We build and maintain die-casting and moulding cells for customers, and our own fitters repair the robots in them. We want a floor-mounted six-axis robot arm that lifts castings and mouldings out of the machines, about 400 a year.

1. Carry 20 kg at the tool flange, gripper included, with a reach of 1,850 mm from the waist axis to the flange.
2. Swing at least 270° at the waist. The wrist needs at least ±150° of roll, ±100° of bend and ±300° at the tool.
3. Reach at least 90°/s at the three main joints and 200°/s at the wrist joints.
4. Return to a taught point within ±0.1 mm.
5. Weigh no more than 260 kg, which is what our cell frames are built for.
6. Bolt to our frames with four M16 anchors on a 350 mm square. Take tools on an ISO 9409-1-80-6-M8 face.
7. Run from our existing cabinet: 6.2 kVA, 220 V motors, and a size 24B heavy-duty plug with a two-lever hood, behind the base.
8. Work among warm machines, dust and release-agent mist: IP40 for the body, IP54 for the wrist. No cable may hang where it can catch on a die.
9. If a main joint runs away at full speed with full load, no link may break. A cheap part may be spent.
10. Fitters must be able to change any motor on site without taking the links apart, and set the joint's zero again without measuring equipment.
11. Position must survive a power cut, and the change of any backup battery with the robot bolted down.
12. The moving links are to be red, so that people notice them.
13. Cost aim: €13,000 for each arm, without the cabinet.

# The design

The hardest case is the arm stretched level with 20 kg on the flange, so I start with the links. I put the shoulder 170 mm ahead of the waist axis and make the upper arm 730 mm long. From elbow to wrist centre I take 825.5 mm along and 100 mm up, which is 831.5 mm direct, and 164 mm more to the flange. Together that gives 1,895 mm.

**What the shoulder has to hold**

My mass estimates are 32 kg for the upper arm, 31 kg for the elbow with its drives, 14 kg for the forearm and 6 kg for the wrist head. At 0.37, 0.8, 1.3 and 1.6 m from the shoulder, with 20 kg at 1.73 m, they give 9.81 × 99 = 970 N m. A 2 kW motor of 9.55 N m through 128:1 at 85% gives 1,040 N m. Weight therefore uses 93% of the rated torque, and acceleration comes from the 2,695 N m peak.

That margin settles the materials. I estimate the forearm casting at 6.5 kg in aluminium. In iron it would be some 11 kg heavier, which adds 140 N m where 70 are left. Every casting from the elbow outward is therefore A356 aluminium in the T6 temper. The upper arm could be aluminium too and would save some torque, but ductile iron is cheaper and more than twice as stiff, and the cost aim decides for iron. Base and turret follow. At its waist the arm is a box about 136 × 86 mm with 8 mm walls. The full shoulder peak bends it at about 25 MPa, so in normal work stiffness and casting set the wall, not strength; a runaway's blow is still to be worked out.

**One cheek or two**

A forked upper arm would need a second bearing at each end and more machining. Cycloidal reducers carry tilting loads in their own main bearings, so one cheek is enough. I bow it out to the side, so that elbow, forearm and payload stay in the waist's middle plane.

The elbow motor could sit at the shoulder and work through a parallel rod. Motor and reducer weigh 14.4 kg, so that would relieve the shoulder of about 103 N m. It would also add a rod and its bearings and restrict the elbow's swing. I put the drive inside the elbow drum: 1 kW and 134:1, giving 412 N m against about 350 N m of weight.

**Getting cables through the joints**

No cable may catch on a die, so the harness goes up through the waist. An in-line motor would block that path. I stand the 2 kW waist motor beside the axis. Its 23-tooth pinion drives a 102-tooth gear on a hollow 36.75:1 reducer, 163:1 in all. The reducer limits the torque to 980 N m rated and 2,450 N m peak.

The gears are hobbed and case hardened, with flanks left unground for cost. Their 0.16 mm of play at 102 mm radius, divided by 36.75, is 0.08 mm at full reach. That takes a large part of the ±0.1 mm, so it stays open: if the test fails, the flanks must be ground.

A 38 mm bundle rises through an acetal liner of 53 mm bore. It has 550 mm in which to twist: 155° / 0.55 m = 282° per metre, against a cable rating of 360. The arm's share then follows the upper arm in a braided sleeve, held by elastomer clamps where it enters and leaves the hollow casting. It is in the open only at turret and elbow, where it makes short loops close to the arm. The cables of the waist and shoulder motors cross the turret's top in the open, tied under a steel shelf.

**The wrist**

Shafts and bevel gears through the forearm would keep the motors back at the elbow, but they add play and need ground gears. I use three strain-wave units instead. The 400 W roll motor sits above its axis and drives by belt at 68:1, so that cables pass through the middle. The 400 W bend motor lies across the forearm and drives by belt at 80:1. A 200 W motor in the head turns the flange at 50:1.

With the payload 164 mm from the bend axis, weight asks 32 N m, and about 5 more for the head. Bend has 76 N m and roll 63. The flange has 24 N m, which limits how far off centre a load may hang. The wrist cables twist over 570 mm: 180° / 0.57 m = 316° per metre.

Foam gaskets under the fork covers, sealed bearings and a plug in the zeroing hole are meant to keep mist out. O-rings at the flange motor's adapter hold the reducer's grease.

**Stopping a runaway**

At 110°/s the stretched arm has an inertia of about 165 kg m² about the waist, so it carries 300 J. A hardened 30 mm pin hangs from the turret in a polyurethane sleeve and meets a cast ridge on the base about 2° past the range. I estimate 70 kN for that blow. The ridge is tied to the base's neck and backed by a buttress, and two beams run under the box roof. Shoulder and elbow have polyurethane buffers too. All of them screw off.

**How the pieces are made**

At 400 a year, die-casting tools for links this size would not pay, and milling from solid wastes metal. The six large castings are sand cast and milled. That asks for draft, 2.5 mm of stock on machined faces and feeding of the thick places. Side cap, rear hood and fork covers are ABS from simple two-plate moulds, and every screw bears on a steel bush, so the plastic does not creep. Plates and brackets are laser cut, and bent where needed. Shafts, tubes and the tool flange are turned. Motors, reducers, belts, bearings and connectors are bought.

**Assembly and repair**

The waist reducer, centre gear and cable tube go into the upturned turret, which is then set on the base and screwed from inside it. Waist motor, shoulder drive and upper arm follow. The elbow is built on a bench with both drives, and so is the forearm with its wrist. The harness goes in next, and the covers last.

Five of the six motors come out without parting the links. The brake leaves with the motor, so the link must be propped first. For the shoulder, the arm leans back 67° onto its rear buffer and, even with forearm and load held level ahead, presses on it with 9.81 × (32 × 0.34 + 31 × 0.60 + 14 × 0.10 − 6 × 0.20 − 20 × 0.33) = 226 N m. For the elbow, the upper arm stands upright and the forearm is lowered 77° onto its front buffer, where at least (350 − 196) × cos 77° = 35 N m keep it with the load off. The brake is released to let the link down the last 2°, and a link that can no longer be driven there is held by a hoist. Before a roll or bend motor comes out, the load is taken off the flange, which leaves about 5 N m to hold by hand. The flange motor comes out forwards, after the tool flange and its reducer. The roll belt passes round the wrist cables, which unplug at a plate in the elbow. At zero, a 5 mm key or pin enters both links of every joint. Three backup cells feed the encoders through separate diodes, which are not drawn, and are changed one at a time. A cable loop lets the rear plate draw out 250 mm to reach them.

**Check against the brief**

- Payload and reach: reach met, 1,895 mm against 1,850. Payload not shown: the shoulder's spare 7% rests on estimated masses, so the links must be weighed, and the upper arm cast in aluminium if they are too heavy. Each 100 mm that the load's centre lies beyond the flange costs the shoulder 20 N m, and at about 130 mm the roll drive reaches its rated torque, with the wrist bent sideways.
- Swing: met, 310° at the waist (270° asked), ±180° roll (±150°), ±115° bend (±100°), ±360° at the tool (±300°). Roll, bend and tool flange have no hard stop and rely on the encoders. Past 205° roll overtwists its cables, so it needs a stop or a proven limit in your cabinet.
- Speed: met, 110°/s at the slowest main joint (90 asked) and 240°/s at the slowest wrist joint (200), for short moves.
- Repeatability: to be tested.
- Mass: met, 230 kg of 260.
- Floor, tool and plug faces: met, 350 mm square, six M8 on 80 mm, size 24B.
- Supply: motors suit 220 V. Their ratings add up to 6.0 kW before losses, so a hard duty cycle on 6.2 kVA is to be worked out and tested, and slowed if it asks more.
- IP40 and IP54: IP40 is missed at the waist's liner, open by 7.5 mm round the bundle: its top needs a grommet that turns with the turret, so that the bundle can still twist below it. The elbow opens into the wrist, so its covers need gaskets for IP54. The rest is to be tested, with your release agent on the ABS.
- No catching cables: to be tested, because of the short free loops at turret and elbow. One that can catch must get a guard.
- Runaway: to be tested. The shoulder is the least certain, since it can carry about 370 J into a small buffer. Over all its 16 mm that averages 23 kN, so stops, links and reducers must be calculated for the blows before release, and the buffer thickened if they don't hold. After such a blow the buffer is renewed, and at the elbow the root of the rear stop lug is inspected.
- Motor changes: met for five motors, with the arm or forearm resting on its buffer for those of shoulder and elbow. Missed for the flange motor, which needs the tool flange and its reducer off. Can your fitters accept that for this one motor? If not, the wrist head must be redesigned before release to open at the back, which costs a lid and one more joint to seal against mist.
- Zeroing and position backup: met. A wrist encoder that is unplugged loses its backup, so that joint is then zeroed again.
- Red: met on all moving castings. Base and covers are black.
- Cost: not costed; quotes must show whether €13,000 holds. Iron links, sand casting, the single cheek, unground gears and simple moulds serve it.

Some supply risks remain. The reducers' lengths, output holes and tilting strength are to be confirmed by their makers. The 128:1 and 134:1 reducers need first stages made to order, and the roll and bend units need a dowel slot milled by their maker, the flange unit a reamed dowel hole. The model still has a wrist head that doesn't open at the back.

design.py (build123d, millimetres) builds the pieces and their assembly, and ends with product, the parts list, where each made piece names the folder of its shop programs. Its other words: bodies: what moves as one, the first standing still; joins: how the copies of a body hold; joints: a tree, each at 0 in the pose drawn; flexible: thin and springy; couples: gears, screws, belts and cables; cables: drawn only; order: each copy with the way it comes from, and how far; show: about six seconds of the product at work; stands: false if it is held, hung or bolted down; mounted: what a wall, door or bench holds; yearly: how many are made in a year; spec: the ratings, loads, sizes and flows of such a product; drives: what moves each axis; tools: tool points with their payload; unit: two parts of one bought reducer or screw. Part 1 of 4:

FILE: design.py
"""Six-axis floor robot: 20 kg payload, 1,850 mm class. The forearm points along +y, the upper arm stands on the +x side."""

import math
from functools import cache
from typing import NamedTuple

from build123d import *


# ---------------------------------------------------------------- kinds of size

def up(z, x=0, y=0):
    return Plane((x, y, z), (1, 0, 0), (0, 0, 1))


def down(z, x=0, y=0):
    return Plane((x, y, z), (-1, 0, 0), (0, 0, -1))


def right(x, y=0, z=0):
    return Plane((x, y, z), (0, 1, 0), (1, 0, 0))


def left(x, y=0, z=0):
    return Plane((x, y, z), (0, -1, 0), (-1, 0, 0))


def fore(y, x=0, z=0):
    return Plane((x, y, z), (-1, 0, 0), (0, 1, 0))


def aft(y, x=0, z=0):
    return Plane((x, y, z), (1, 0, 0), (0, -1, 0))


def polar(radius, angle):
    return radius * math.cos(math.radians(angle)), radius * math.sin(math.radians(angle))


def ring(circle, count):
    """Spots on a bolt circle, half a step off the upright."""
    return [polar(circle / 2, 90 + 360 * (k + 0.5) / count) for k in range(count)]


def pairs(*spots):
    """Each spot and its mirror image."""
    return [(side * u, v) for u, v in spots for side in (1, -1)]


def corners(width, height):
    return pairs((width / 2, height / 2), (width / 2, -height / 2))


CENTRE = [(0, 0)]
STOCK = 2.5  # machining stock on castings
FIT = 0.04  # clearance of a pilot, taken off the shaft
WIDE_FIT = 0.08  # the same for the reducers' large pilots
RUN = 0.1  # running clearance on diameter
TIGHT, SLIDE = 0.02, 0.02  # a bearing's inner ring is pressed on its shaft, and its outer ring slides into an H7 seat
LEAD_IN = 0.5
EDGE_BREAK = 0.3  # chamfer on the cut edges that a hand meets
SEAL_LEAD = 2.5  # length of the 20 degree lead-in that a seal passes, ISO 3601-2
SEAL_FLARE = SEAL_LEAD * math.tan(math.radians(20))
ZERO_GAUGE = 5  # at an axis' zero, a key or pin of this size enters both its links
CORD, CORD_GROOVE = 2, (2.8, 1.5)  # O-ring, and the width and depth of its groove: squeezed 25%
PLUG_THREAD = (8, 1)  # DIN 908
PITCH = {3: 0.5, 4: 0.7, 5: 0.8, 6: 1, 8: 1.25, 10: 1.5, 12: 1.75, 36: 1.5}
CLEAR = {3: 3.4, 4: 4.5, 5: 5.5, 6: 6.6, 8: 9, 10: 11, 12: 13.5}
CAP_HEAD = {3: (5.5, 2.5), 4: (7, 3), 5: (8.5, 4), 6: (10, 5), 8: (13, 6), 10: (16, 8), 12: (18, 10)}  # ISO 4762: head, key
LIMITER, LIMITER_FLANGE = {4: (6, 9), 5: (8, 11)}, 1  # steel bushes that carry a screw's load through plastic: body and flange diameters
LIMITER_KNURL = 0.08  # over the hole that it is pressed into
COVER_WALL, COVER_FLANGE, COVER_LAND = 2.8, 3.5, 2.2
COVER_CORNER, COVER_EDGE = COVER_WALL / 2, 3  # inside and outside radius round the screws' recesses


class Cut(NamedTuple):
    """A machined feature, at each of its spots on a plane that looks out of the metal."""
    kind: str
    plane: Plane
    size: object  # a diameter, (width, height) or the corners of an outline
    depth: float
    spots: list
    over: float = 0  # cleared above the plane
    cored: float = 0  # the middle that this cut passes by
    through: bool = False
    pitch: float = 0
    sealed: bool = False  # an O-ring is pushed into it
    broken: bool = False  # the outline of the face that it leaves is chamfered


def facing(plane, size, spots=CENTRE, over=STOCK + 0.5, cored=0, broken=False):
    return Cut("face", plane, size, 0, spots, over, cored, broken=broken)


def bore(plane, d, depth, spots=CENTRE, cored=0):
    return Cut("bore", plane, d, depth, spots, cored=cored)


def back_facing(plane, d, thick, inside):
    """The back of a flange, where its screws bear."""
    return Cut("back", plane, d, thick, CENTRE, STOCK + 0.5, inside)


def seat(plane, d, depth, cored=0, sealed=False):
    """A seat for a pilot, bearing or seal, with a finishing cut and a lead-in."""
    return Cut("seat", plane, d, depth, CENTRE, cored=cored, sealed=sealed)


def drill(plane, d, depth, spots=CENTRE, through=True):
    return Cut("drill", plane, d, depth, spots, through=through)


def ream(plane, d, depth, spots=CENTRE, through=True):
    return Cut("ream", plane, d, depth, spots, through=through)


def dowel_hole(plane, dowel, spot):
    """Blind, for half of the dowel."""
    return ream(plane, dowel[0], dowel[1] / 2, [spot], through=False)


def radial_slot(plane, angle, near, far, width, depth):
    return Cut("slot", Plane(plane.offset(-depth).location * Rot(0, 0, angle)), (far - near, width), 0, [((near + far) / 2, 0)], over=depth + 0.5)


def dowel_slot(plane, hole, proud=0):
    """For the dowel in the hole that it faces, half of which stands proud unless stated: the pilot centres, and the slot only clocks."""
    (u, v), reach = hole.spots[0], hole.size / 2 + 1
    return radial_slot(plane, math.degrees(math.atan2(v, -u)), math.hypot(u, v) - reach, math.hypot(u, v) + reach, hole.size + SLIDE, (proud or hole.depth) + 0.5)


def zero_slot(plane, angle, near, far, depth):
    """For the zeroing key."""
    return radial_slot(plane, angle, near, far, ZERO_GAUGE, depth)


def tap(plane, d, depth, spots=CENTRE, through=False, pitch=0):
    return Cut("tap", plane, d, depth, spots, through=through, pitch=pitch or PITCH[d])


def countersink(holes, plane=None):
    """Breaks the mouths of those holes; plane: the face at their far end, for a symmetric pattern."""
    return Cut("sink", plane or holes.plane, holes.size, EDGE_BREAK, holes.spots, pitch=holes.pitch)


def countersunk(holes):
    return holes, countersink(holes)


def grease_port(plane, depth, spots=CENTRE):
    return tap(plane, PLUG_THREAD[0], depth, spots, through=True, pitch=PLUG_THREAD[1])


def ring_groove(plane, inside):
    """In a face, for an O-ring of that inside diameter."""
    return Cut("groove", plane, inside + CORD, CORD_GROOVE[1], CENTRE)


def clearing(plane, taps, depth):
    """Clearance holes for the screws that go into those taps."""
    return drill(plane, CLEAR[taps.size], depth, taps.spots)


def limiter_holes(plane, taps, depth, play=0):
    """For the compression limiters of the screws that go into those taps."""
    return drill(plane, LIMITER[taps.size][0] + play, depth, taps.spots)


class Round(NamedTuple):
    """A body of revolution about z: from start, steps of (diameter, up to z) outside and inside."""
    start: float
    outer: list
    inner: list = []
    sealed: bool = False  # a seal is pushed over its upper end


class Servo(NamedTuple):
    """An AC servo: its flange face is z = 0, the shaft points to +z and the sockets to -y."""
    side: float
    diagonal: float
    flange: float
    pilot: float
    circle: float
    screw: int
    body: float
    encoder: float
    shaft: float
    shoulder: float
    reach: float
    key: tuple  # DIN 6885: width and height, length
    end_screw: int
    outlet: float = 10  # height of a small frame's sockets, or of the glands of its flying leads


# ---------------------------------------------------------------- axes

SHOULDER_AHEAD = 170
SHOULDER_HEIGHT = 494.6
UPPER_ARM = 730
ROLL_ABOVE = 100
FOREARM = 825.5
HAND = 164
J2 = (SHOULDER_AHEAD, SHOULDER_HEIGHT)
AT_SHOULDER = Pos(0, *J2)
AT_ELBOW = AT_SHOULDER * Pos(0, 0, UPPER_ARM)
AT_WRIST = AT_ELBOW * Pos(0, FOREARM, ROLL_ABOVE)
RANGE = {"waist": (-155, 155), "shoulder": (-140, 65), "elbow": (-75, 110), "roll": (-180, 180), "bend": (-115, 115), "flange": (-360, 360)}
OVERRUN = 2  # degrees from the end of a range to its buffer

# ---------------------------------------------------------------- motors, gears and belts

SERVO_2000 = Servo(130, 166, 12, 110, 145, 8, 154, 46, 22, 6, 55, (6, 40), 8)  # 130 frame
SERVO_1000 = Servo(80, 104, 10, 70, 90, 6, 192, 34, 19, 3, 35, (6, 25), 6)  # 80 frame
SERVO_400 = Servo(60, 80, 7, 50, 70, 5, 110, 28, 14, 3, 30, (5, 20), 5)  # 60 frame
SERVO_200 = SERVO_400._replace(body=84, outlet=3)  # with flying leads
TIE_BOLT_CIRCLE = 106  # on the 130 frame's back
KEY_SUNK = {5: 3, 6: 3.5}  # DIN 6885 t1
KEYWAY = {5: 2.3, 6: 2.8}  # DIN 6885 t2
POWER_SOCKET = (100, 85)  # 130 frame: behind the flange, out from the axis
ENCODER_SOCKET = (173, 62)
SMALL_SOCKET, SMALL_PLUG = 8, (13, 16)  # 60 and 80 frames: each side of the middle; their plugs pass the fittings and the guard tube

MODULE = 2
WHEEL_TEETH, PINION_TEETH = 102, 23
BACKLASH = 0.08  # off each of the two gears; their flanks are hobbed and hardened, where a gear grinder would finish them
GEAR_CORNER = 0.8  # radius of the inside corners of hardened gears
WAIST_MOTOR_ANGLE = 180
WAIST_MOTOR_AT = polar(MODULE * (WHEEL_TEETH + PINION_TEETH) / 2, WAIST_MOTOR_ANGLE)
RATIO = {"waist": 36.75, "shoulder": 128, "elbow": 134, "roll": 51, "bend": 80, "flange": 50}  # of the reducers; the roll's output is its rigid ring

BELT_PITCH, BELT_WIDTH, BELT_BACK, BELT_LINE = 5, 9, 1.6, 0.57  # HTD 5M
GROOVE_DEPTH, GROOVE_ROOT, GROOVE_TIP, GROOVE_FLARE = 2.2, 1.6, 0.5, 6  # HTD 5M: depth, root and tip radius, flank angle
MOTOR_TEETH = 30
ROLL_TEETH, ROLL_CENTRES = (MOTOR_TEETH, 40), 94.7  # belt 365-5M
BEND_TEETH, BEND_CENTRES = (MOTOR_TEETH, MOTOR_TEETH), 150  # belt 450-5M
BELT_OUT = 25  # the belt's middle from its motor's flange
PULLEY_FACE = 11
PULLEY_END = BELT_OUT + PULLEY_FACE / 2
HUB_FLANGE, PULLEY_FLANGE = 2, 3  # a motor pulley's own flange, and the one that its screw draws against its end
MOTOR_PLATE = 5
MOTOR_PLATE_SPOTS = corners(82, 22)
SLOT_WASHER = (10, 1)  # ISO 10673 N for M5: spreads a screw's load past the edges of the motor plate's slot
LARGE_DOWEL, SMALL_DOWEL, FOREARM_DOWEL, STOP_DOWEL = (8, 24), (4, 10), (6, 24), (16, 32)
STOP_DOWEL_OVER = 0.013  # the middle of m6

# Cables, and what holds them
HEAVY_CABLE, ELBOW_CABLE, POWER_CABLE, FLYING_LEAD, SIGNAL_CABLE, EARTH_WIRE, LEAD = 12, 9, 8, 6, 5, 3, 1.4
MAIN_BUNDLE, SLEEVE, PAIR_BUNDLE, WRIST_BUNDLE, LEAD_BUNDLE = 38, 28, 18, 17, 13
CLIP_BAND, CLIP_WIDTH, CLIP_TAB, CLIP_REACH = 2, 12, 1.6, 9  # DIN 3016; the reach is from the screw to the bundle
SLEEVE_CLAMP, CLAMP_PLATE, CLAMP_NUT = (59, 42, 30), 3, (11, 7)  # DIN 3015-1, group 4: width, height and length of the two halves; nut plate and its nuts
CLAMP_GAP, CLAMP_SQUEEZE = 0.6, 0.5
CLAMP_TAPS = tap(up(CLAMP_NUT[1] - SLEEVE_CLAMP[1] / 2), 6, CLAMP_NUT[1] + CLAMP_PLATE, pairs((20, 0)), through=True)
TIE_SLOT = 6  # each side of a tie's middle
COUPLING, COUPLING_FOOT, COUPLING_AXIS, COUPLING_FROM = (14, 40), 2, 10, 6  # side and length; from its screw
CODING = {"bend": 1, "flange": -1}  # the side on which each axis' plugs have their coding rib


def pulley_d(teeth):
    return teeth * BELT_PITCH / math.pi - 2 * BELT_LINE


def motor_taps(plane, servo, depth, through=False):
    return tap(plane, servo.screw, depth, ring(servo.circle, 4), through)


def motor_pulley(teeth):
    teeth_from = PULLEY_END - PULLEY_FACE
    return Round(SERVO_400.shoulder, [(26, teeth_from - HUB_FLANGE), (round(pulley_d(teeth)) + 7, teeth_from), (pulley_d(teeth), PULLEY_END)], [(SERVO_400.shaft, PULLEY_END)])


# ---------------------------------------------------------------- reducers: z = 0 is the face that the case seats on
# Cases have the outer diameters of their classes; lengths and output holes are to be confirmed by the supplier, and discs, cranks and splines are left out

WAIST_SEAT = 258
WAIST_CASE = Round(-62, [(250, 0), (212 - WIDE_FIT, 3), (207.2, 7), (212 - WIDE_FIT, 10)], [(176 + RUN, -56), (200, -42), (186, -16), (200, -2), (180, 10)])
WAIST_CARRIER = Round(-82, [(176 - WIDE_FIT, -56), (164, -42), (176, -16), (164, -2), (176, 4)], [(68 + FIT, -18), (94, -16), (100 + SLIDE, -6), (104, 4)])
WAIST_MAIN_BEARING = (164, 200, 14)
WAIST_INPUT = Round(-16, [(80 + TIGHT, -6), (86, 24), (124, 34), (96 - FIT, 44), (86, 58), (80 + TIGHT, 68)], [(72, 68)])
WAIST_CASE_SPOTS = ring(233, 14)
WAIST_CARRIER_TAPS = tap(down(-82), 12, 22, ring(142, 9))
WAIST_DOWEL = dowel_hole(WAIST_CARRIER_TAPS.plane, LARGE_DOWEL, polar(71, 10))
DRAIN_AT, DRAIN_BORE = 71, 7
CARRIER_DRAIN = [drill(down(-82, 0, DRAIN_AT), DRAIN_BORE, 49), drill(fore(88, 0, -38), DRAIN_BORE - 1, 88 - DRAIN_AT)]  # from under the discs, over the lower main bearing
TUBE_TAPS = tap(down(-82), 5, 12, ring(86, 4))
WHEEL_TAPS = tap(up(34), 6, 10, ring(110, 6), through=True)

SHOULDER_SEAT = 25
SHOULDER_CASE = Round(-10, [(208 - WIDE_FIT, -7), (203.2, -3), (208 - WIDE_FIT, 0), (243, 18), (208, 64), (200, 73)], [(176, -2), (192, 14), (184, 46), (192, 62), (182 + RUN, 73)])
SHOULDER_CARRIER = Round(-8, [(170, -2), (156, 14), (170, 46), (156, 62), (182 - WIDE_FIT, 79)], [(42, 22), (28, 60), (110, 79)])
SHOULDER_MAIN_BEARING = (156, 192, 16)
SHOULDER_INPUT = Round(6, [(40, 67), (26, 118)], [(22, 57), (9, 118)])  # from its motor's flange
SHOULDER_CASE_SPOTS = ring(226, 12)
SHOULDER_CARRIER_TAPS = tap(up(79), 12, 20, ring(136, 12))
SHOULDER_DOWEL = dowel_hole(SHOULDER_CARRIER_TAPS.plane, LARGE_DOWEL, (0, -68))

ELBOW_SEAT = 84
ELBOW_CASE = Round(-10, [(160 - WIDE_FIT, -7), (155.2, -3), (160 - WIDE_FIT, 0), (189, 18), (160, 32)], [(138, -7), (149, 3), (142, 17), (149, 27), (140 + RUN, 32)])
ELBOW_CARRIER = Round(-24, [(134, -7), (127, 3), (134, 17), (127, 27), (140 - WIDE_FIT, 39)], [(36, -10), (22, 20), (80, 39)])
ELBOW_MAIN_BEARING = (127, 149, 10)
ELBOW_INPUT = Round(3, [(34, 44), (20, 87)], [(19, 37), (6.6, 87)])
ELBOW_CASE_SPOTS = ring(175, 16)
ELBOW_CARRIER_TAPS = tap(up(39), 10, 19, ring(104, 8))
ELBOW_DOWEL = dowel_hole(ELBOW_CARRIER_TAPS.plane, LARGE_DOWEL, (0, 56))
CASE_FLANGE = 18

ROLL_SEAT = 196
ROLL_CASE = Round(-12, [(118 - WIDE_FIT, 0), (142, 22)], [(45 + RUN, -4), (90, 8), (120, 20), (115 + RUN, 22)])
ROLL_OUTPUT = Round(-3, [(88, 8), (100, 20), (115, 40)], [(82, 18), (45 + RUN, 34), (60, 40)])
ROLL_CROSS_ROLLER = (100, 120, 12)
ROLL_INPUT = Round(-32, [(45, -2), (80, 14), (45, 32)], [(36, 32)])
ROLL_CASE_SPOTS = ring(132, 12)
ROLL_OUTPUT_TAPS = tap(up(40), 5, 10, ring(100, 16))
ROLL_PULLEY_TAPS = tap(down(-32), 3, 8, ring(40.5, 6))

BEND_SEAT = 64
BEND_CASE = Round(-14, [(86 - FIT, 0), (107, 12), (82, 32), (44, 36)], [(64 + RUN, -12), (80, -3), (68, 28), (32, 35), (20 + RUN, 36)])
BEND_OUTPUT = Round(-18, [(64 - FIT, -12), (60, -3), (66, 27)], [(0, -7), (28, -6), (32, 1), (62, 27)])
BEND_CROSS_ROLLER = (60, 80, 9)
BEND_INPUT = Round(-6, [(20, 1), (23, 15), (60, 26), (23, 28), (20, 37), (14 - FIT / 2, 48.5)])
BEND_INPUT_BEARING = (20, 32, 7)  # 6804, one on each side of the wave generator
BEND_PULLEY_FROM = BEND_INPUT.outer[-2][1]
BEND_CASE_SPOTS = ring(96, 10)
BEND_OUTPUT_TAPS = tap(down(-18), 6, 13, ring(44, 8))
BEND_KEY = (5, 10)

FLANGE_SEAT = 108
FLANGE_CASE = Round(-3, [(60 - FIT, 0), (93, 12), (72, 36)], [(55, 24), (66, 33), (52 + RUN, 36)])
FLANGE_OUTPUT = Round(1, [(53, 24), (48, 33), (52 - FIT, 40)], [(50, 21), (12, 28), (0, 40)])
FLANGE_CROSS_ROLLER = (48, 66, 9)
FLANGE_INPUT = Round(3, [(26, 18), (48, 30), (26, 32.5)], [(14, 30.5), (5.5, 32.5)])
FLANGE_CASE_SPOTS = ring(82, 8)
FLANGE_OUTPUT_TAPS = tap(up(40), 6, 9, ring(32, 8))  # CSG-20-2UH
FLANGE_DOWEL = dowel_hole(FLANGE_OUTPUT_TAPS.plane, SMALL_DOWEL, (0, 21))  # reamed to order
WAVE_FLANGE = 12

CENTRE_BEARING = (80, 100, 10)  # 6816
ROLL_BEARING = (120, 150, 16)  # 6824
BEND_BEARING = (40, 62, 12)  # 6908
TUBE_SEAL = (68, 85, 8)

# ---------------------------------------------------------------- base

FLOOR_HOLES = 350
FOOT_CENTRE, FOOT_RADIUS, FOOT_HEIGHT = 158, 50, 30
FOOT_FROM = (132, 115)
SOLE_WAIST, SOLE_TOP, SOLE_UNDER = 190, 23, 4
SOLE_PLATE, SOLE_PLATE_THICK = 344, 2
SOLE_TAPS = tap(down(SOLE_UNDER + 2), 5, 10, ring(333, 4))
BELL = [(177, 22), (167, 31), (154, 48), (143, 68), (134, 95), (128.5, 125), (126, 158)]  # radius, height
BELL_ROOM = [(160, 18), (146, 42), (134, 64), (124, 93), (118.5, 124), (117, 142)]
BELL_TOP, BELL_CEILING = 166, 152
NECK_RADIUS, NECK_TOP = 98, 180
BOX_WIDTH, BOX_TOP, BOX_BACK, BOX_WALL = 218, 152, -224, 10
BOX_MIDDLE = (SOLE_UNDER + BOX_TOP) / 2
BOX_FACE = aft(BOX_BACK, 0, BOX_MIDDLE)
BOX_PLATE, CONNECTOR_PLATE_THICK = 6, 5
BOX_TAPS = tap(BOX_FACE, 6, 12, corners(188, 132))
CONNECTOR_AT = (-23, -4)  # on the box plate
CONNECTOR_PLATE = (148, 106)
CONNECTOR_PLATE_SPOTS = corners(131, 88)
CONNECTOR_WINDOW, CONNECTOR_SPOTS = (112, 36), corners(130, 32)  # panel cut-out and holes of a size 24B bulkhead housing, EN 175301-801
CONNECTOR_FLANGE, CONNECTOR_BODY, CONNECTOR_FRAME = (140, 43, 4), (120, 43, 27), (104, 34, -8)  # length, width, height over the panel
CONNECTOR_PEG, CONNECTOR_PEG_SPOTS = (8, 57), pairs((38, 17))  # diameter, and width over their ends: the two levers of the cable's hood lock on them
CONNECTOR_LID, LID_WALL, LID_BARB = (146, 62, CONNECTOR_BODY[2] + 2), 2, 0.6  # depth, wall and barb
CONNECTOR_RAISED = 5  # over the middle of its plate
# The waist's stop takes 70 kN: an overrun at top speed, stretched out with 20 kg (300 J). Its buffer is renewed after such a blow
STOP_BLOCK = [(0, -131), (62, -184), (61, -210), (47, -210), (46, -199), (0, -166)]  # right half, with its end rib
STOP_BLOCK_TOP = 230
WAIST_STOP = [(0, -134), (50, -176.5), (46, -195), (0, -162)]  # right half of the ridge that the waist's buffer meets
WAIST_STOP_TOP = 249
STOP_BUTTRESS, STOP_BUTTRESS_TOP = [(0, -129), (24, -129), (45, -124), (45, -180), (0, -160)], 202  # right half; it ends under the buffer
STOP_BRIDGE, STOP_BRIDGE_TOP = [(-56, -68), (56, -68), (56, -184), (0, -150), (-56, -184)], 177  # ties the stop to the neck, under the reducer's screws
STOP_BEAMS, STOP_BEAM = (-118, -164), (14, 112)  # from wall to wall under the box's roof: y; thickness, underside
DRAIN_HEIGHT = 164
WAIST_DRAIN = tap(fore(131, 0, DRAIN_HEIGHT), PLUG_THREAD[0], 10, pitch=PLUG_THREAD[1])
DRAIN_WAY = drill(WAIST_DRAIN.plane, DRAIN_BORE, 135 - DRAIN_AT, through=False)
DRAIN_GROOVE = ring_groove(up(NECK_TOP - 4, 0, DRAIN_AT), 12)
BASE_CLIP_TAP = tap(down(91, 83, -78), 5, 12)
WEB_AT, WEB_PADS = -164, -174  # the web that carries the battery
BOARD_FACE = aft(WEB_PADS, 57, 112)
BOARD, BOARD_RADIUS = (64, 40, 1.6), 2
BOARD_TAPS = tap(BOARD_FACE, 3, 8, corners(56, 32))
HOLDER_FACE = aft(WEB_PADS, 57, 53)
HOLDER_TAPS = tap(HOLDER_FACE, 3, 8, [(10.5, 19), (-10.5, -19)])
BASE_EARTH_TAP = tap(down(BELL_CEILING + 3), 5, 11, [polar(62, -70)])
LUG_THICK, LUG_LENGTH, LUG_BARREL = 0.8, 14, 4
CELL = (14.5, 50.5)  # IEC 14505
CELL_PITCH, CELL_AXIS, HOLDER_BACK = 21, 10, 2.5

FOOT_CUTS = [
    facing(down(0), (100, 116), corners(340, 324), broken=True),
    drill(down(0), 18, FOOT_HEIGHT, corners(FLOOR_HOLES, FLOOR_HOLES)),  # for M16 anchors
    ream(down(0), 8, FOOT_HEIGHT, pairs((142, -147))),
]
FOOT_SINKS = [countersink(holes, up(FOOT_HEIGHT)) for holes in FOOT_CUTS[1:]]
BASE_CUTS = [
    *FOOT_CUTS, *FOOT_SINKS,
    facing(SOLE_TAPS.plane, SOLE_PLATE + 2, over=STOCK, cored=318), SOLE_TAPS,
    facing(down(BELL_CEILING + 3), 172, over=3.5, cored=94), BASE_EARTH_TAP,
    clearing(down(BELL_CEILING + 3), WAIST_CARRIER_TAPS, 28),
    facing(up(NECK_TOP), 204, cored=94, broken=True),
    seat(up(NECK_TOP), 176, 4, cored=94),
    bore(up(NECK_TOP - 4), 102, 23, cored=94),
    dowel_slot(up(NECK_TOP - 4), WAIST_DOWEL),
    facing(up(DRAIN_HEIGHT - 8, 0, WAIST_DRAIN.plane.origin.Y + 7), (40, 14), over=19),  # the drain plug's seat
    DRAIN_GROOVE, drill(DRAIN_GROOVE.plane, DRAIN_BORE - 1, NECK_TOP - 4 - DRAIN_HEIGHT, through=False), DRAIN_WAY, WAIST_DRAIN,
    zero_slot(up(WAIST_STOP_TOP), -90, 131, 168, 4),
    facing(BOX_FACE, (230, 160), broken=True),
    facing(BOARD_FACE, 13, BOARD_TAPS.spots),
    facing(HOLDER_FACE, 13, HOLDER_TAPS.spots),
    BOX_TAPS, BOARD_TAPS, HOLDER_TAPS, BASE_CLIP_TAP,
]

CABLE_TUBE = Round(-4, [(98, 0), (68, 165)], [(60, 165)], sealed=True)
TUBE_GROOVE = (65, 30)  # root diameter and lower flank, for the O-ring in the carrier
CABLE_TUBE_CUTS = [clearing(down(-4), TUBE_TAPS, 4)]
TUBE_LINER, LINER_MOUTH = Round(-COVER_FLANGE, [(98, 0), (59.7, 172)], [(53, 172)]), 2.5  # stands past both ends of the steel, with rounded mouths
TUBE_LINER_CUTS = [limiter_holes(down(-COVER_FLANGE), TUBE_TAPS, COVER_FLANGE)]
WAIST_WHEEL = Round(0, [(MODULE * (WHEEL_TEETH + 2), 20)], [(96, 10), (176, 20)])
WAIST_WHEEL_CUTS = [clearing(down(0), WHEEL_TAPS, 10)]
PINION_FACE = (63, 87)  # from its motor's flange
WAIST_PINION = Round(SERVO_2000.shoulder, [(38, PINION_FACE[0]), (MODULE * (PINION_TEETH + 2), PINION_FACE[1])], [(SERVO_2000.shaft, 58), (29, PINION_FACE[1])])
PINION_WASHER_THICK = 10  # carries its screw's 30 kN across the pinion's bore
PINION_WASHER = Round(0, [(28, PINION_WASHER_THICK)])
PINION_WASHER_HOLE = drill(up(PINION_WASHER_THICK), CLEAR[SERVO_2000.end_screw], PINION_WASHER_THICK)

# ---------------------------------------------------------------- turret: heights are from the floor

TURRET_RADIUS, TURRET_TOP = 126, 338
RIM_RADIUS, RIM_TOP = 147, 274
GEAR_CEILING = 316
LUG_REACH, LUG_SECTION = 175, (28, 20)
LUG_SPOTS = [(-50, 270), (90, 270)]
PAD_SIDE, PAD_UNDER, PAD_TOP = 132, 359, 377
WAIST_MOTOR_FACE = up(PAD_TOP, *WAIST_MOTOR_AT)
DRUM_RADIUS, DRUM_LEFT, DRUM_RIGHT = 133, -20, 50
SHOULDER_MOTOR_FACE = left(-22, *J2)
PEDESTAL = [(72, 264), (72, 420), (170, 470), (288, 440), (189, 264)]
RIB_LEFT, RIB_RIGHT, RIB_TOP = 22, 46, 590
RIB = [(-104, 326), (-104, 360), (30, RIB_TOP), (100, RIB_TOP), (100, 326), (46, 326), (36, 352), (-36, 352), (-46, 326)]
TURRET_GLAND_FACE = right(RIB_RIGHT + 2, 0, 382)
RIB_PLATE, RIB_HOLE = (100, 52), 42
RIB_PLATE_TAPS = tap(TURRET_GLAND_FACE, 5, 12, corners(84, 36))
GLAND_THREAD, GLAND_BORE, GLAND_FLATS, GLAND_HEIGHT = 36, 29, 40, 27
SHOULDER_BUFFER, FRONT_BUFFER, ELBOW_BUFFER = (40, 30, 16), (40, 30, 25), (20, 22, 22)
BACK_STOP_FACE = up(484, 71, 28)
BUFFER_SPOTS = pairs((12, 0))
BACK_STOP_TAPS = tap(BACK_STOP_FACE, 4, 10, BUFFER_SPOTS)
FRONT_STOP_FACE = right(DRUM_RIGHT + 2, 148, 355)
FRONT_STOP_TAPS = tap(FRONT_STOP_FACE, 10, 18, pairs((21, 0)))
FRONT_STOP_DOWEL = dowel_hole(FRONT_STOP_FACE, STOP_DOWEL, (0, 0))  # takes the blow in shear
FRONT_STOP_LENGTH = 41
STOP_SOCKET = seat(down(WAIST_SEAT, 0, 158), 30, 42)  # takes the pin's shear and bending, so that its screw only keeps it in
STOP_PIN_TAP = tap(STOP_SOCKET.plane.offset(-STOP_SOCKET.depth), 10, 22, through=True)  # into the pedestal's pocket
STOP_PIN_OUT, STOP_PIN_COLLAR, STOP_SCREW_SEAT = 50, 3, 33
STOP_PIN = Round(-STOP_SOCKET.depth, [(STOP_SOCKET.size - FIT, STOP_PIN_OUT - STOP_PIN_COLLAR), (34, STOP_PIN_OUT)])  # 40 HRC, for 800 MPa of bending
STOP_PIN_CUTS = [bore(up(STOP_PIN_OUT), 17, STOP_PIN_OUT - STOP_SCREW_SEAT), clearing(up(STOP_SCREW_SEAT), STOP_PIN_TAP, STOP_SCREW_SEAT + STOP_SOCKET.depth)]
WAIST_BUFFER = Round(0, [(62, STOP_PIN_OUT)], [(30.2, STOP_PIN_OUT - STOP_PIN_COLLAR), (34.4, STOP_PIN_OUT)])  # a sleeve on the pin
SHOULDER_ZERO = 146  # the zeroing pin's holes, above the shoulder axis
ZERO_TAB = (26, 13)  # left face, thickness
ZERO_LUG = [(54, -112), (54, -132), (14, -153), (-14, -153), (-54, -132), (-54, -112)]
SHELF_FACE = left(RIB_LEFT - 2, 0, 415)
SHELF_TAPS = tap(SHELF_FACE, 5, 10, pairs((20, 0)))
GUARD_FACE = left(-22, 224, 366)
GUARD_HOLES = pairs((14, 0))
GUARD_TAPS = tap(GUARD_FACE, 5, 10, [(v, u) for u, v in GUARD_HOLES])
SHEET = 3  # thickness and inside bend radius of the black brackets
SHELF = (110, 8, 18, 45)  # width, flange above and below its screws, reach
SHELF_TIES = pairs((47, 34))  # along the shelf and out from the rib
GUARD = (100, 10, 22, 46)
WAIST_CASE_TAPS = tap(down(WAIST_SEAT), 10, 16, WAIST_CASE_SPOTS)
SHOULDER_CASE_TAPS = tap(right(SHOULDER_SEAT, *J2), 10, 20, SHOULDER_CASE_SPOTS)
WAIST_MOTOR_TAPS = motor_taps(WAIST_MOTOR_FACE, SERVO_2000, PAD_TOP - PAD_UNDER, through=True)
SHOULDER_MOTOR_TAPS = motor_taps(SHOULDER_MOTOR_FACE, SERVO_2000, 15)
WAIST_GREASE = grease_port(Plane((*polar(TURRET_RADIUS + 3, 120), 296), z_dir=(*polar(1, 120), 0)), 24)  # inlet; the grease leaves under the reducer
SHOULDER_GREASE = grease_port(SHOULDER_MOTOR_FACE, 27, [(0, 78)])
MOTOR_GROOVES = [ring_groove(face, 115) for face in (WAIST_MOTOR_FACE, SHOULDER_MOTOR_FACE)]

TURRET_CUTS = [
    facing(down(WAIST_SEAT), 334, cored=204, broken=True),
    facing(down(WAIST_SEAT, 0, 165), (130, 84)),
    seat(down(WAIST_SEAT), 212, GEAR_CEILING - WAIST_SEAT, cored=204, sealed=True),
    facing(down(GEAR_CEILING), 211, cored=62),
    seat(down(GEAR_CEILING), CENTRE_BEARING[1] + SLIDE, CENTRE_BEARING[2] + 0.3, cored=62),
    seat(down(GEAR_CEILING + CENTRE_BEARING[2] + 0.3), TUBE_SEAL[1], TUBE_SEAL[2] + 0.7, cored=62),
    WAIST_CASE_TAPS, STOP_SOCKET, STOP_PIN_TAP,
    facing(WAIST_MOTOR_FACE, (142, 142), broken=True),
    seat(WAIST_MOTOR_FACE, SERVO_2000.pilot, 7, cored=56),
    WAIST_MOTOR_TAPS,
    WAIST_GREASE, BACK_STOP_TAPS, *MOTOR_GROOVES,
    *countersunk(tap(up(RIB_TOP, (RIB_LEFT + RIB_RIGHT) / 2, 50), 12, 24)),  # for a lifting eye DIN 580
    bore(down(TURRET_TOP - 3), 72, 5, cored=62),
    facing(FRONT_STOP_FACE, (88, 36), [(4, 1)], broken=True),
    *countersunk(bore(right(DRUM_RIGHT, *J2), 246, DRUM_RIGHT - SHOULDER_SEAT, cored=200)),
    seat(right(SHOULDER_SEAT, *J2), 208, 12, cored=198, sealed=True),
    SHOULDER_CASE_TAPS, FRONT_STOP_TAPS, FRONT_STOP_DOWEL,
    ream(right(sum(ZERO_TAB), *J2), ZERO_GAUGE, ZERO_TAB[1], [(0, SHOULDER_ZERO)]),
    facing(TURRET_GLAND_FACE, [(-55, -31), (55, -31), (55, 31), (-55, 31)], broken=True), bore(TURRET_GLAND_FACE, RIB_HOLE, 27), RIB_PLATE_TAPS,
    *countersunk(tap(right(LUG_REACH), 10, 16, LUG_SPOTS)),  # for transport brackets
    facing(SHOULDER_MOTOR_FACE, 186, cored=60, broken=True),
    seat(SHOULDER_MOTOR_FACE, SERVO_2000.pilot, 7, cored=60),
    SHOULDER_MOTOR_TAPS, SHOULDER_GREASE,
    facing(SHELF_FACE, 18, SHELF_TAPS.spots), SHELF_TAPS,
    facing(GUARD_FACE, 18, GUARD_TAPS.spots), GUARD_TAPS,
    *countersunk(tap(left(-LUG_REACH), 10, 16, [(-y, z) for y, z in LUG_SPOTS])),
    zero_slot(aft(-RIM_RADIUS - 6, 0, WAIST_SEAT), 90, -6, 26, 7),
]

# ---------------------------------------------------------------- upper arm: heights are from the shoulder axis

ARM_BOW = [(-110, 124, 152), (-20, 122, 186), (50, 120, 207), (120, 121, 220), (200, 128, 229), (290, 136, 233), (380, 141, 232),
           (470, 143, 226), (550, 140, 216), (625, 134, 204), (690, 130, 190), (750, 128, 174), (825, 126, 154)]  # height, inner and outer face
ARM_LOWER, ARM_WAIST, ARM_UPPER = 99, 68, 82  # half widths from front to back
ARM_CROWN, ARM_EDGE, ARM_WALL = 7, 11, 8
ARM_HOLLOW = (104, 644)
LOWER_HUB_FACE, UPPER_HUB_FACE = left(100), left(119, 0, UPPER_ARM)
LOWER_POCKET, UPPER_POCKET = right(126), right(141, 0, UPPER_ARM)
UPPER_HUB_RADIUS = 100
ELBOW_ZERO = -22.5  # the zeroing slots lie between two ribs, forward and below the elbow axis
PEG_RADII, PEG_ANGLE, PEG_TIP = (127, 157), 21, 64
ARM_LUG = (96, 18, 108, 130)  # tip, half width, and from and to below the elbow axis
ARM_BUFFER_TAPS = [tap(face(side * ARM_LUG[1], 106, UPPER_ARM - 119), 4, 10) for face, side in ((fore, 1), (aft, -1))]
ARM_BOSSES = [right(235, 0, 130), right(220, 0, 600)]
ARM_BOSS_SPOTS = pairs((24, 0))
# The harness enters and leaves the hollow through elastomer clamps, which fill the windows and keep it off the iron
CLAMP_FACES, CLAMP_WALL = [right(214, 0, 105), right(196, 0, 650).rotated((180, 0, 0))], 6  # under their screws' heads
CLAMP_WINDOW = (68, SLEEVE_CLAMP[1] + CLAMP_PLATE + 2, 30, 20)  # width, height, and reach toward the pocket and the hollow
ARM_GREASE = [grease_port(face, 14, pairs((24, 0))) for face in (LOWER_POCKET, UPPER_POCKET)]  # drain and vent
ARM_EARTH_TAP = tap(UPPER_POCKET, 5, 8.5, [(0, 22)])
ARM_PLUG_CUTS = [*(cut for taps in ARM_GREASE for cut in (facing(taps.plane, 92), taps)), ARM_EARTH_TAP]
HUB_GROOVES = [ring_groove(LOWER_HUB_FACE.offset(-4), 115), ring_groove(UPPER_HUB_FACE.offset(-4), 85)]  # inside the screws
ARM_GREASE_ROOMS = [(LOWER_HUB_FACE, 55, 12), (UPPER_HUB_FACE, 40, 8)]  # radius, depth

ARM_CUTS = [
    facing(LOWER_HUB_FACE, 206, cored=106, broken=True), seat(LOWER_HUB_FACE, 182, 4, cored=106),
    facing(UPPER_HUB_FACE, 206, cored=76, broken=True), seat(UPPER_HUB_FACE, 140, 4, cored=76),
    facing(LOWER_POCKET, 156, cored=96), clearing(LOWER_POCKET, SHOULDER_CARRIER_TAPS, 22),
    facing(UPPER_POCKET, 124, cored=96), clearing(UPPER_POCKET, ELBOW_CARRIER_TAPS, 18),
    dowel_slot(LOWER_HUB_FACE.offset(-4), SHOULDER_DOWEL), dowel_slot(UPPER_HUB_FACE.offset(-4), ELBOW_DOWEL),
    facing(left(PEG_TIP, 0, 138), (126, 52), broken=True), ream(left(PEG_TIP), ZERO_GAUGE, 12, [(0, SHOULDER_ZERO)], through=False),
    zero_slot(UPPER_HUB_FACE, 180 - ELBOW_ZERO, 94, 105, 7),
    *ARM_PLUG_CUTS, *HUB_GROOVES,
    *(cut for face in ARM_BOSSES for cut in (facing(face, 26, ARM_BOSS_SPOTS, broken=True), *countersunk(tap(face, 6, 10, ARM_BOSS_SPOTS)))),
    *(cut for face in CLAMP_FACES for cut in (facing(face, 14, CLAMP_TAPS.spots, over=6), clearing(face, CLAMP_TAPS, CLAMP_WALL))),
    *ARM_BUFFER_TAPS,
]

# ---------------------------------------------------------------- elbow: from the elbow axis

ELBOW_RADIUS, ELBOW_LEFT, ELBOW_RIGHT, ELBOW_WALL = 102, -117, 116, 8
NOSE_AT, NOSE_RADIUS = (95, 107), 62  # the forward, upper end of the side opening
CAP_SECTIONS = [(0, ELBOW_RADIUS, 1, NOSE_RADIUS), (68, 77, 0.9, 46), (95, 32, 0.45, 18)]  # out, radius, share of NOSE_AT, nose radius
CAP_FACE = left(ELBOW_LEFT)
CAP_TAPS = tap(CAP_FACE, 5, 10, [polar(93, 0), polar(93, -105), (-113, 22), (-130, 147), (-9, 115)])
HOOD_SLOPE = 40  # of its seat, from upright
HOOD_FACE = aft(-104).rotated((-HOOD_SLOPE, 0, 0))
HOOD_FACE = Plane(HOOD_FACE.z_dir * 104, HOOD_FACE.x_dir, HOOD_FACE.z_dir)
HOOD_RIM = [(0, -21), (42, -22), (74, -19), (93, 28), (101, 86), (97, 150), (79, 200), (46, 224), (0, 230)]  # right half
HOOD_SECTIONS = [(0, 0, 0, 0.2), (9, 0.06, 2.5, 0.4), (18, 0.36, 5, 0.65), (27, 0.78, 6.5, 0.7), (39, 0.98, 9, 0.35), (61, 1, 14, 0)]  # height, share of the way from rim to bulge, drawn in by, share of the wall downward
HOOD_BULGE = [(0, -12), (27, -8), (50, 20), (66, 66), (71, 118), (67, 166), (53, 201), (29, 218), (0, 222)]
HOOD_CROWN = (110, 57, 360, 150)  # its highest place along the seat, height, radius along and across
HOOD_SEAT = [(-88, -32), (88, -32), (97.5, 0), (97.5, 38), (101.5, 76), (110, 96), (110, 246), (-110, 246), (-110, 30)]  # passes the rear stop lug
HOOD_TAPS = tap(HOOD_FACE, 5, 10, pairs((67, -14), (91, 143), (67, 200)))
COVER_BOSS = 12  # slim enough for the wall to feed
ELBOW_SECTIONS = [(0, 4, 26, 269, 98, 2.9), (98, -10, 16, 258, 92, 2.7), (182, 3, 8, 211, 87, 2.3), (250, 15, 0, 170, 85, 2)]  # foot y and z, lean, height, half width, fullness
ROLL_FACE = fore(262, 0, ROLL_ABOVE)
ROLL_BARREL = 83
ELBOW_MOTOR_FACE = left(28)
ELBOW_MOTOR_TAPS = motor_taps(ELBOW_MOTOR_FACE, SERVO_1000, 12)
ELBOW_MOTOR_GROOVE = ring_groove(ELBOW_MOTOR_FACE, 73)
ELBOW_CASE_TAPS = tap(right(ELBOW_SEAT), 8, 19, ELBOW_CASE_SPOTS)
ROLL_CASE_TAPS = tap(fore(ROLL_SEAT, 0, ROLL_ABOVE), 5, 16, ROLL_CASE_SPOTS, through=True)
ROLL_PLATE_TAPS = tap(aft(144, 0, ROLL_ABOVE + ROLL_CENTRES), 5, 13, MOTOR_PLATE_SPOTS, through=True)
LEDGE_WEB, LEDGE_WEB_AT = (56, 14), (83, -12)  # ties each of the roll motor's ledges to the barrel, which feeds it as the casting freezes
ELBOW_PAD = aft(-104)
ELBOW_PAD_SIZE = (-42, 75, 69, 26)  # from, to, height, slot
ELBOW_GREASE = grease_port(ELBOW_PAD.offset(-1), 15, [(51, 0)])
GLAND_PAD = right(112, 75, 155)
GLAND_PLATE = (80, 56, 6)
GLAND_PLATE_TAPS = tap(GLAND_PAD, 5, 10, [(0, 29), (0, -29)], through=True)
LIFTING_BOSS = left(-112, 75, 192)
# The stop lugs reach past the thin rim onto the reducer's seat; their outlines are across and along the arm, as it stands at that stop
ELBOW_LUG_TOE = [(-30, -80), (-30, -96), (0, -103)]  # runs out under the buffer
ELBOW_LUGS = [(58, [(84, -48)]), (80, [(102, -72), (100, 0), (90, 0)])]  # front and rear: inner face, and the tail that runs into the side wall
ELBOW_LUG_CORNER, ELBOW_LUG_CLEAR = 3, 0.5  # radius, and how far they keep from the milled faces
FLOOR_RIB, FLOOR_RIB_THICK = [(80, -10), (ROLL_SEAT, -10), (ROLL_SEAT, 32), (80, 52)], 10  # carries the motor's bulkhead on to the roll barrel
COUPLING_PLATE_FACE = left(16)
COUPLING_PLATE = [(21, 60), (-84, 60), (-122, 72), (-122, 112), (-84, 128), (2, 128), (21, 100)]
COUPLING_PLATE_TAPS = tap(COUPLING_PLATE_FACE, 5, 11, [(12, 70), (12, 90)])
ELBOW_COUPLING_TAPS = tap(up(SHEET, -6, 94).rotated((0, 0, 90)), 4, SHEET, [(u, 0) for u in (-8, -24, 8, 24)], through=True)
ELBOW_CLIP_TAP = tap(up(SHEET, -112, ROLL_ABOVE - CLIP_REACH - WRIST_BUNDLE / 2).rotated((0, 0, 90)), 5, SHEET, through=True)

ELBOW_CUTS = [
    facing(CAP_FACE, (292, 292), [(-28, 34)], broken=True), CAP_TAPS,
    facing(ELBOW_MOTOR_FACE, 112, cored=44), seat(ELBOW_MOTOR_FACE, SERVO_1000.pilot, 5, cored=44), ELBOW_MOTOR_TAPS, ELBOW_MOTOR_GROOVE,
    *countersunk(tap(LIFTING_BOSS, 10, 20)),  # for a lifting eye DIN 580
    facing(right(ELBOW_RIGHT), 214, cored=150, broken=True),
    bore(right(ELBOW_RIGHT), 191, ELBOW_RIGHT - ELBOW_SEAT, cored=150), seat(right(ELBOW_SEAT), 160, 12, cored=150, sealed=True), ELBOW_CASE_TAPS,
    zero_slot(right(ELBOW_RIGHT), ELBOW_ZERO, 92, 108, 3), COUPLING_PLATE_TAPS,
    facing(GLAND_PAD, (66, 100), broken=True), GLAND_PLATE_TAPS,
    facing(ROLL_FACE, 176, cored=110, broken=True),
    seat(ROLL_FACE, ROLL_BEARING[1] + SLIDE, 22.3, cored=110), zero_slot(ROLL_FACE, 0, 72, 87, 3),
    bore(ROLL_FACE.offset(-22.3), 143, 43.7, cored=110),
    seat(ROLL_CASE_TAPS.plane, 118, 17, cored=110), ROLL_CASE_TAPS,
    facing(ELBOW_PAD, (130, 82), [(16, 0)], broken=True), *countersunk(tap(ELBOW_PAD, 6, 6, [(u + 4, v) for u, v in corners(70, 50)])),
    facing(ELBOW_GREASE.plane, 14, ELBOW_GREASE.spots), ELBOW_GREASE,
    facing(ROLL_PLATE_TAPS.plane, [(-52, -25), (52, -25), (52, 25), (-52, 25)]), ROLL_PLATE_TAPS,
    facing(HOOD_FACE, HOOD_SEAT), HOOD_TAPS,
]

ROLL_SHAFT = Round(-3, [(60 - FIT, 0), (116, 4), (ROLL_BEARING[0] + TIGHT, 20), (127, 27), (156, 43), (84 - FIT, 47)], [(33, 12), (72, 47)])
FOREARM_TAPS = tap(up(43), 8, 16, ring(138, 8), through=True)
DOWEL_HOLE = ream(FOREARM_TAPS.plane, FOREARM_DOWEL[0], 16, [(0, 69)])
# No anvil reaches behind the roll's and the bend's output: their dowels are pressed into shaft and head, and slide into slots that are milled to order
ROLL_DOWEL = dowel_hole(down(0), SMALL_DOWEL, (0, -50))
FOREARM_WASHER = (8.4, 16, 1.6)  # ISO 7089
GUARD_TUBE_TAPS = tap(up(12), 4, 15, ring(46, 3), through=True)
ROLL_SHAFT_CUTS = [bore(up(43), 9.5, 31, ROLL_OUTPUT_TAPS.spots), clearing(up(12), ROLL_OUTPUT_TAPS, 12), FOREARM_TAPS, DOWEL_HOLE,
                   ROLL_DOWEL, zero_slot(down(27), 180, 75, 84, 5), GUARD_TUBE_TAPS]
GUARD_TUBE = Round(-102, [(33 - RUN, 0), (56, 4)], [(28, 4)])
GUARD_TUBE_CUTS = [clearing(up(4), GUARD_TUBE_TAPS, 4)]
ROLL_PULLEY = Round(-6, [(pulley_d(ROLL_TEETH[1]), 6)], [(35, 0), (45 + FIT, 6)])
ROLL_PULLEY_CUTS = [clearing(down(-6), ROLL_PULLEY_TAPS, 6)]
BEND_PULLEY = Round(0, [(pulley_d(BEND_TEETH[1]), 12)], [(14, 12)])

# ---------------------------------------------------------------- forearm and wrist: from the wrist's centre

FOREARM_FACE = aft(ROLL_SEAT + 40 + 43 - FOREARM)
FOREARM_FLANGE = (156, 16)
FLANGE_BEVEL = STOCK + 1  # cast on the rim of its back, and deeper than the stock there
FOREARM_SECTIONS = [(-536, 57, 57, 2), (-488, 51, 51, 2), (-440, 47, 47, 2), (-392, 46, 46, 2), (-345, 50, 48, 2.2),
                    (-295, 63, 54, 2.8), (-250, 74, 59, 3.4), (-205, 76, 60, 3.6)]  # y, half width, half height, fullness
FOREARM_WALL = 6.5
FORK_RADIUS, FORK_LENGTH, FORK_SIDE, FORK_GAP, FORK_CROTCH = 64, 200, 92, 102, -94
FORK_POCKET, FORK_BORE = 55, 86
FORK_COVER_DEPTH = 31
GASKET, GASKET_SET = 2, 1.3  # closed-cell NBR foam, which the limiters stop at 35% squeeze
FORK_FACES = [right(FORK_SIDE, -FORK_LENGTH / 2), left(-FORK_SIDE, -FORK_LENGTH / 2)]
FORK_COVER_SPOTS = [(0, 59.5), (0, -59.5), *pairs(*((FORK_LENGTH / 2 + u, v) for u, v in (polar(59.5, 50), polar(59.5, -50))))]
FORK_COVER_TAPS = [tap(face, 4, 9, FORK_COVER_SPOTS) for face in FORK_FACES]
BEND_CASE_TAPS, BEARING_CAP_TAPS = (tap(face, 5, BEND_SEAT - FORK_GAP / 2, BEND_CASE_SPOTS, through=True) for face in (right(BEND_SEAT), left(-BEND_SEAT)))
BEND_MOTOR_FACE = right(BEND_SEAT + BEND_PULLEY_FROM + BEND_PULLEY.outer[0][1] / 2 - BELT_OUT, -BEND_CENTRES).rotated((-90, 0, 0))
BEND_PLATE_TAPS = tap(BEND_MOTOR_FACE, 5, 13, MOTOR_PLATE_SPOTS)
BEND_ZERO = [(59.5, 0)]  # the zeroing pin goes through the belt side's rim into the head
ZERO_PLUG = Round(-8, [(ZERO_GAUGE - 1, -7), (ZERO_GAUGE + 0.8, -4), (ZERO_GAUGE - RUN, 0), (8, 1.5)])  # its bead keeps water out of that hole, which ends inside the cover's seal
FOREARM_CLIP_TAP = tap(left(-28, -229, CLIP_REACH + WRIST_BUNDLE / 2).rotated((90, 0, 0)), 5, 10, through=True)
FORK_COUPLING_TAPS = tap(left(-BEND_SEAT - STOCK, -97, -12).rotated((90, 0, 0)), 4, 7.5, pairs((8, 0)))
LEAD_CLIP_TAP = tap(left(-77, -64, -6).rotated((65, 0, 0)), 5, 12)

FOREARM_CUTS = [
    *(facing(face, (FORK_LENGTH + 140, 140), broken=True) for face in FORK_FACES), *FORK_COVER_TAPS,
    *(cut for taps in (BEND_CASE_TAPS, BEARING_CAP_TAPS) for cut in (facing(taps.plane, 109, cored=80), seat(taps.plane, FORK_BORE, 15, cored=80), taps)),
    facing(BEND_MOTOR_FACE, (102, 50)), BEND_PLATE_TAPS,
    ream(right(FORK_SIDE), ZERO_GAUGE, FORK_SIDE - FORK_GAP / 2, BEND_ZERO), FOREARM_CLIP_TAP, FORK_COUPLING_TAPS, LEAD_CLIP_TAP,
    facing(FOREARM_FACE, 166, cored=74, broken=True), seat(FOREARM_FACE, 84, 5, cored=74), clearing(FOREARM_FACE, FOREARM_TAPS, FOREARM_FLANGE[1]),
    ream(FOREARM_FACE, DOWEL_HOLE.size, FOREARM_FLANGE[1], DOWEL_HOLE.spots), back_facing(FOREARM_FACE, 166, FOREARM_FLANGE[1], 117.5),
]

HEAD_RADIUS, HEAD_MOUTH, HEAD_FRONT, HEAD_SIDE, HEAD_BARREL = 45.5, 52, 100, 48, 43
HEAD_ROOM, HEAD_FLANGE_ROOM = 41.5, (42.5, 80)  # radius round the motor's body; round its flange, and from where
HEAD_TAIL = (36.5, 18, 33.5, 30)  # the cored room round the bend axis: radius and half width behind the encoder, and where the trunnion's screws begin
HEAD_INSIDE, HEAD_FLOOR = left(39), right(HEAD_SIDE - 2)
BEND_DOWEL = ream(HEAD_FLOOR, SMALL_DOWEL[0], HEAD_FLOOR.origin.X - HEAD_INSIDE.origin.X, [(0, 24)])  # pressed flush, onto an anvil through the trunnion's bore
PRESSURE_RING = Round(0, [(55, 2)], [(33, 2)])  # spreads the load of the screw heads on the aluminium
TRUNNION_TAPS = tap(left(-HEAD_SIDE), 4, 9, ring(70, 6))
ADAPTER_THICK = 16
FLANGE_MOTOR_AT = FLANGE_SEAT - ADAPTER_THICK
FLANGE_CASE_TAPS = tap(fore(FLANGE_MOTOR_AT), 5, 14, FLANGE_CASE_SPOTS)
HEAD_CUTS = [
    facing(right(HEAD_SIDE), 92), seat(right(HEAD_SIDE), 64, 2), clearing(HEAD_FLOOR, BEND_OUTPUT_TAPS, 10),
    BEND_DOWEL, ream(right(HEAD_RADIUS + 0.5), ZERO_GAUGE, 7, BEND_ZERO, through=False),
    facing(left(-HEAD_SIDE), 92, cored=52), seat(left(-HEAD_SIDE), 58, 20, cored=52), facing(HEAD_INSIDE, 56, over=4), TRUNNION_TAPS,
    facing(fore(HEAD_FRONT), 112, cored=60), seat(fore(HEAD_FRONT), 93, HEAD_FRONT - FLANGE_MOTOR_AT, cored=60), FLANGE_CASE_TAPS,
    zero_slot(fore(HEAD_FRONT), 90, 43, 56, 3),
]

TRUNNION = Round(-4, [(58 - FIT, 0), (80, 5), (45, 11), (BEND_BEARING[0] + TIGHT / 2, 23)], [(30, 23)])
TRUNNION_CUTS = [clearing(up(5), TRUNNION_TAPS, 5)]
GROMMET = Round(-18, [(30.2, 0), (36, 2)])  # grips the flange motor's leads, so that they turn with the head
GROMMET_HOLES = 5  # each side of the axis
BEARING_CAP = Round(-6, [(FORK_BORE - 0.3, 0), (107, 10)], [(BEND_BEARING[1] + SLIDE, 7.4), (56, 10)])  # loose in the fork, it centres on its bearing before it is screwed tight
BEARING_CAP_CUTS = [clearing(down(0), BEARING_CAP_TAPS, 10)]
MOTOR_ADAPTER = Round(0, [(93 - FIT, ADAPTER_THICK)], [(SERVO_200.pilot, ADAPTER_THICK - 3.3), (60, ADAPTER_THICK)])
ADAPTER_TAPS = motor_taps(down(0), SERVO_200, 10.5)
ADAPTER_GROOVES = [ring_groove(down(0), 54), ring_groove(up(ADAPTER_THICK), 65)]  # close the flange reducer's grease room at the motor and at the case
MOTOR_ADAPTER_CUTS = [ADAPTER_TAPS, clearing(down(0), FLANGE_CASE_TAPS, ADAPTER_THICK), *ADAPTER_GROOVES]
TOOL_FACE = HAND - FLANGE_SEAT - 40
TOOL_CIRCLE, TOOL_PILOT, TOOL_RECESS = 80, 100, 50  # ISO 9409-1-80-6-M8, whose recess takes the heads of the reducer's screws and a spigot 6 long
TOOL_BACK, TOOL_FLOOR = 3, 4
TOOL_FLANGE = Round(-2, [(68, TOOL_BACK), (TOOL_PILOT, TOOL_FACE)], [(52, 0), (12, TOOL_FLOOR), (TOOL_RECESS, TOOL_FACE)])
TOOL_HOLES = [tap(up(TOOL_FACE), 8, TOOL_FACE - TOOL_BACK, ring(TOOL_CIRCLE, 6), through=True), ream(up(TOOL_FACE), 8, TOOL_FACE - TOOL_BACK, [(0, TOOL_CIRCLE / 2)])]
TOOL_FLANGE_CUTS = [*TOOL_HOLES, *(countersink(holes, face) for holes in TOOL_HOLES for face in (up(TOOL_FACE), down(TOOL_BACK))),
                    clearing(up(TOOL_FLOOR), FLANGE_OUTPUT_TAPS, TOOL_FLOOR), dowel_slot(down(0), FLANGE_DOWEL), zero_slot(down(TOOL_BACK), 90, 47, 56, 5)]


# ---------------------------------------------------------------- features

ON_FACE = (Align.CENTER, Align.CENTER, Align.MIN)
UNDER_FACE = (Align.CENTER, Align.CENTER, Align.MAX)


def shape(points, radius=0, plane=Plane.XY):
    """A polygon with rounded corners."""
    area = sum(a[0] * b[1] - a[1] * b[0] for a, b in zip(points, [*points[1:], points[0]]))
    with BuildSketch(plane) as sketch:
        Polygon(*(points if area > 0 else points[::-1]), align=None)
        if radius:
            fillet(sketch.vertices(), radius)
    return sketch.sketch


def whole(half):
    """An outline from its right half, which starts and ends on the middle line."""
    return [*half, *((-u, v) for u, v in half[-2:0:-1])]


def oval(half, plane, inset=0):
    """A smooth outline through a right half and its mirror image, drawn in by inset."""
    points = [Vector(p) for p in whole(half)]
    ways = [(points[(k + 1) % len(points)] - points[k - 1]).normalized() for k in range(len(points))]
    points = [plane.from_local_coords(p + Vector(-way.Y, way.X) * inset) for p, way in zip(points, ways)]
    across = (8 * (points[1] - points[-1]) - (points[2] - points[-2])) / 12
    return Face(Wire([Edge.make_spline([*points, points[0]], [across, across], parameters=list(range(len(points) + 1)), scale=False)]))


def full(half_width, low, high, fullness):
    """The right half of an outline between an ellipse (fullness 2) and a rectangle."""
    half = []
    for k in range(9):
        u, v = polar(1, -90 + 22.5 * k)
        size = (abs(u) ** fullness + abs(v) ** fullness) ** (-1 / fullness)
        half.append((half_width * u * size, (low + high + (high - low) * v * size) / 2))
    return half


def drop(radius, nose_at, nose_radius, plane=Plane.XY):
    """Two circles and their common tangents."""
    nose = Vector(nose_at)
    way = math.degrees(math.atan2(nose.Y, nose.X))
    spread = math.degrees(math.acos((radius - nose_radius) / nose.length))
    with BuildSketch(plane) as sketch:
        with BuildLine():
            tail = ThreePointArc(*(polar(radius, way + a) for a in (spread, 180, -spread)))
            tip = ThreePointArc(*(nose + polar(nose_radius, way + a) for a in (-spread, 0, spread)))
            Line(tail @ 1, tip @ 0)
            Line(tip @ 1, tail @ 0)
        make_face()
    return sketch.sketch


def half_section(body, edge=LEAD_IN):
    """The outer and the inner line of a Round as (radius, z), rising, with the outside corners chamfered."""
    lines = []
    for steps, way in ((body.outer, 1), (body.inner or [(0, body.outer[-1][1])], -1)):
        line, low = [], body.start
        for k, (d, high) in enumerate(steps):
            before = way * (d - steps[k - 1][0]) if k else 9
            after = way * (d - steps[k + 1][0]) if k + 1 < len(steps) else 9
            r = d / 2
            line += [(r - way * edge, low), (r, low + edge)] if d and edge and before > 3 * edge else [(r, low)]
            line += [(r, high - edge), (r - way * edge, high)] if d and edge and after > 3 * edge else [(r, high)]
            low = high
        lines.append(line)
    if body.sealed:
        d, top = body.outer[-1]
        lines[0][-2:] = [(d / 2, top - SEAL_LEAD), (d / 2 - SEAL_FLARE, top)]
    return lines


def spun(points, radius=0):
    """A solid of revolution about z."""
    with BuildPart() as part:
        revolve(shape(points, radius, Plane.XZ), Axis.Z)
    return part.part


def corner_radius(size):
    """Of a milled flat: a little over its cutter's radius."""
    narrow = min(size) if isinstance(size, tuple) else 100
    return 10.5 if narrow >= 80 else 5.5 if narrow > 12 else 3.2 if narrow > 7 else 2.2 if narrow >= 5 else 1.7
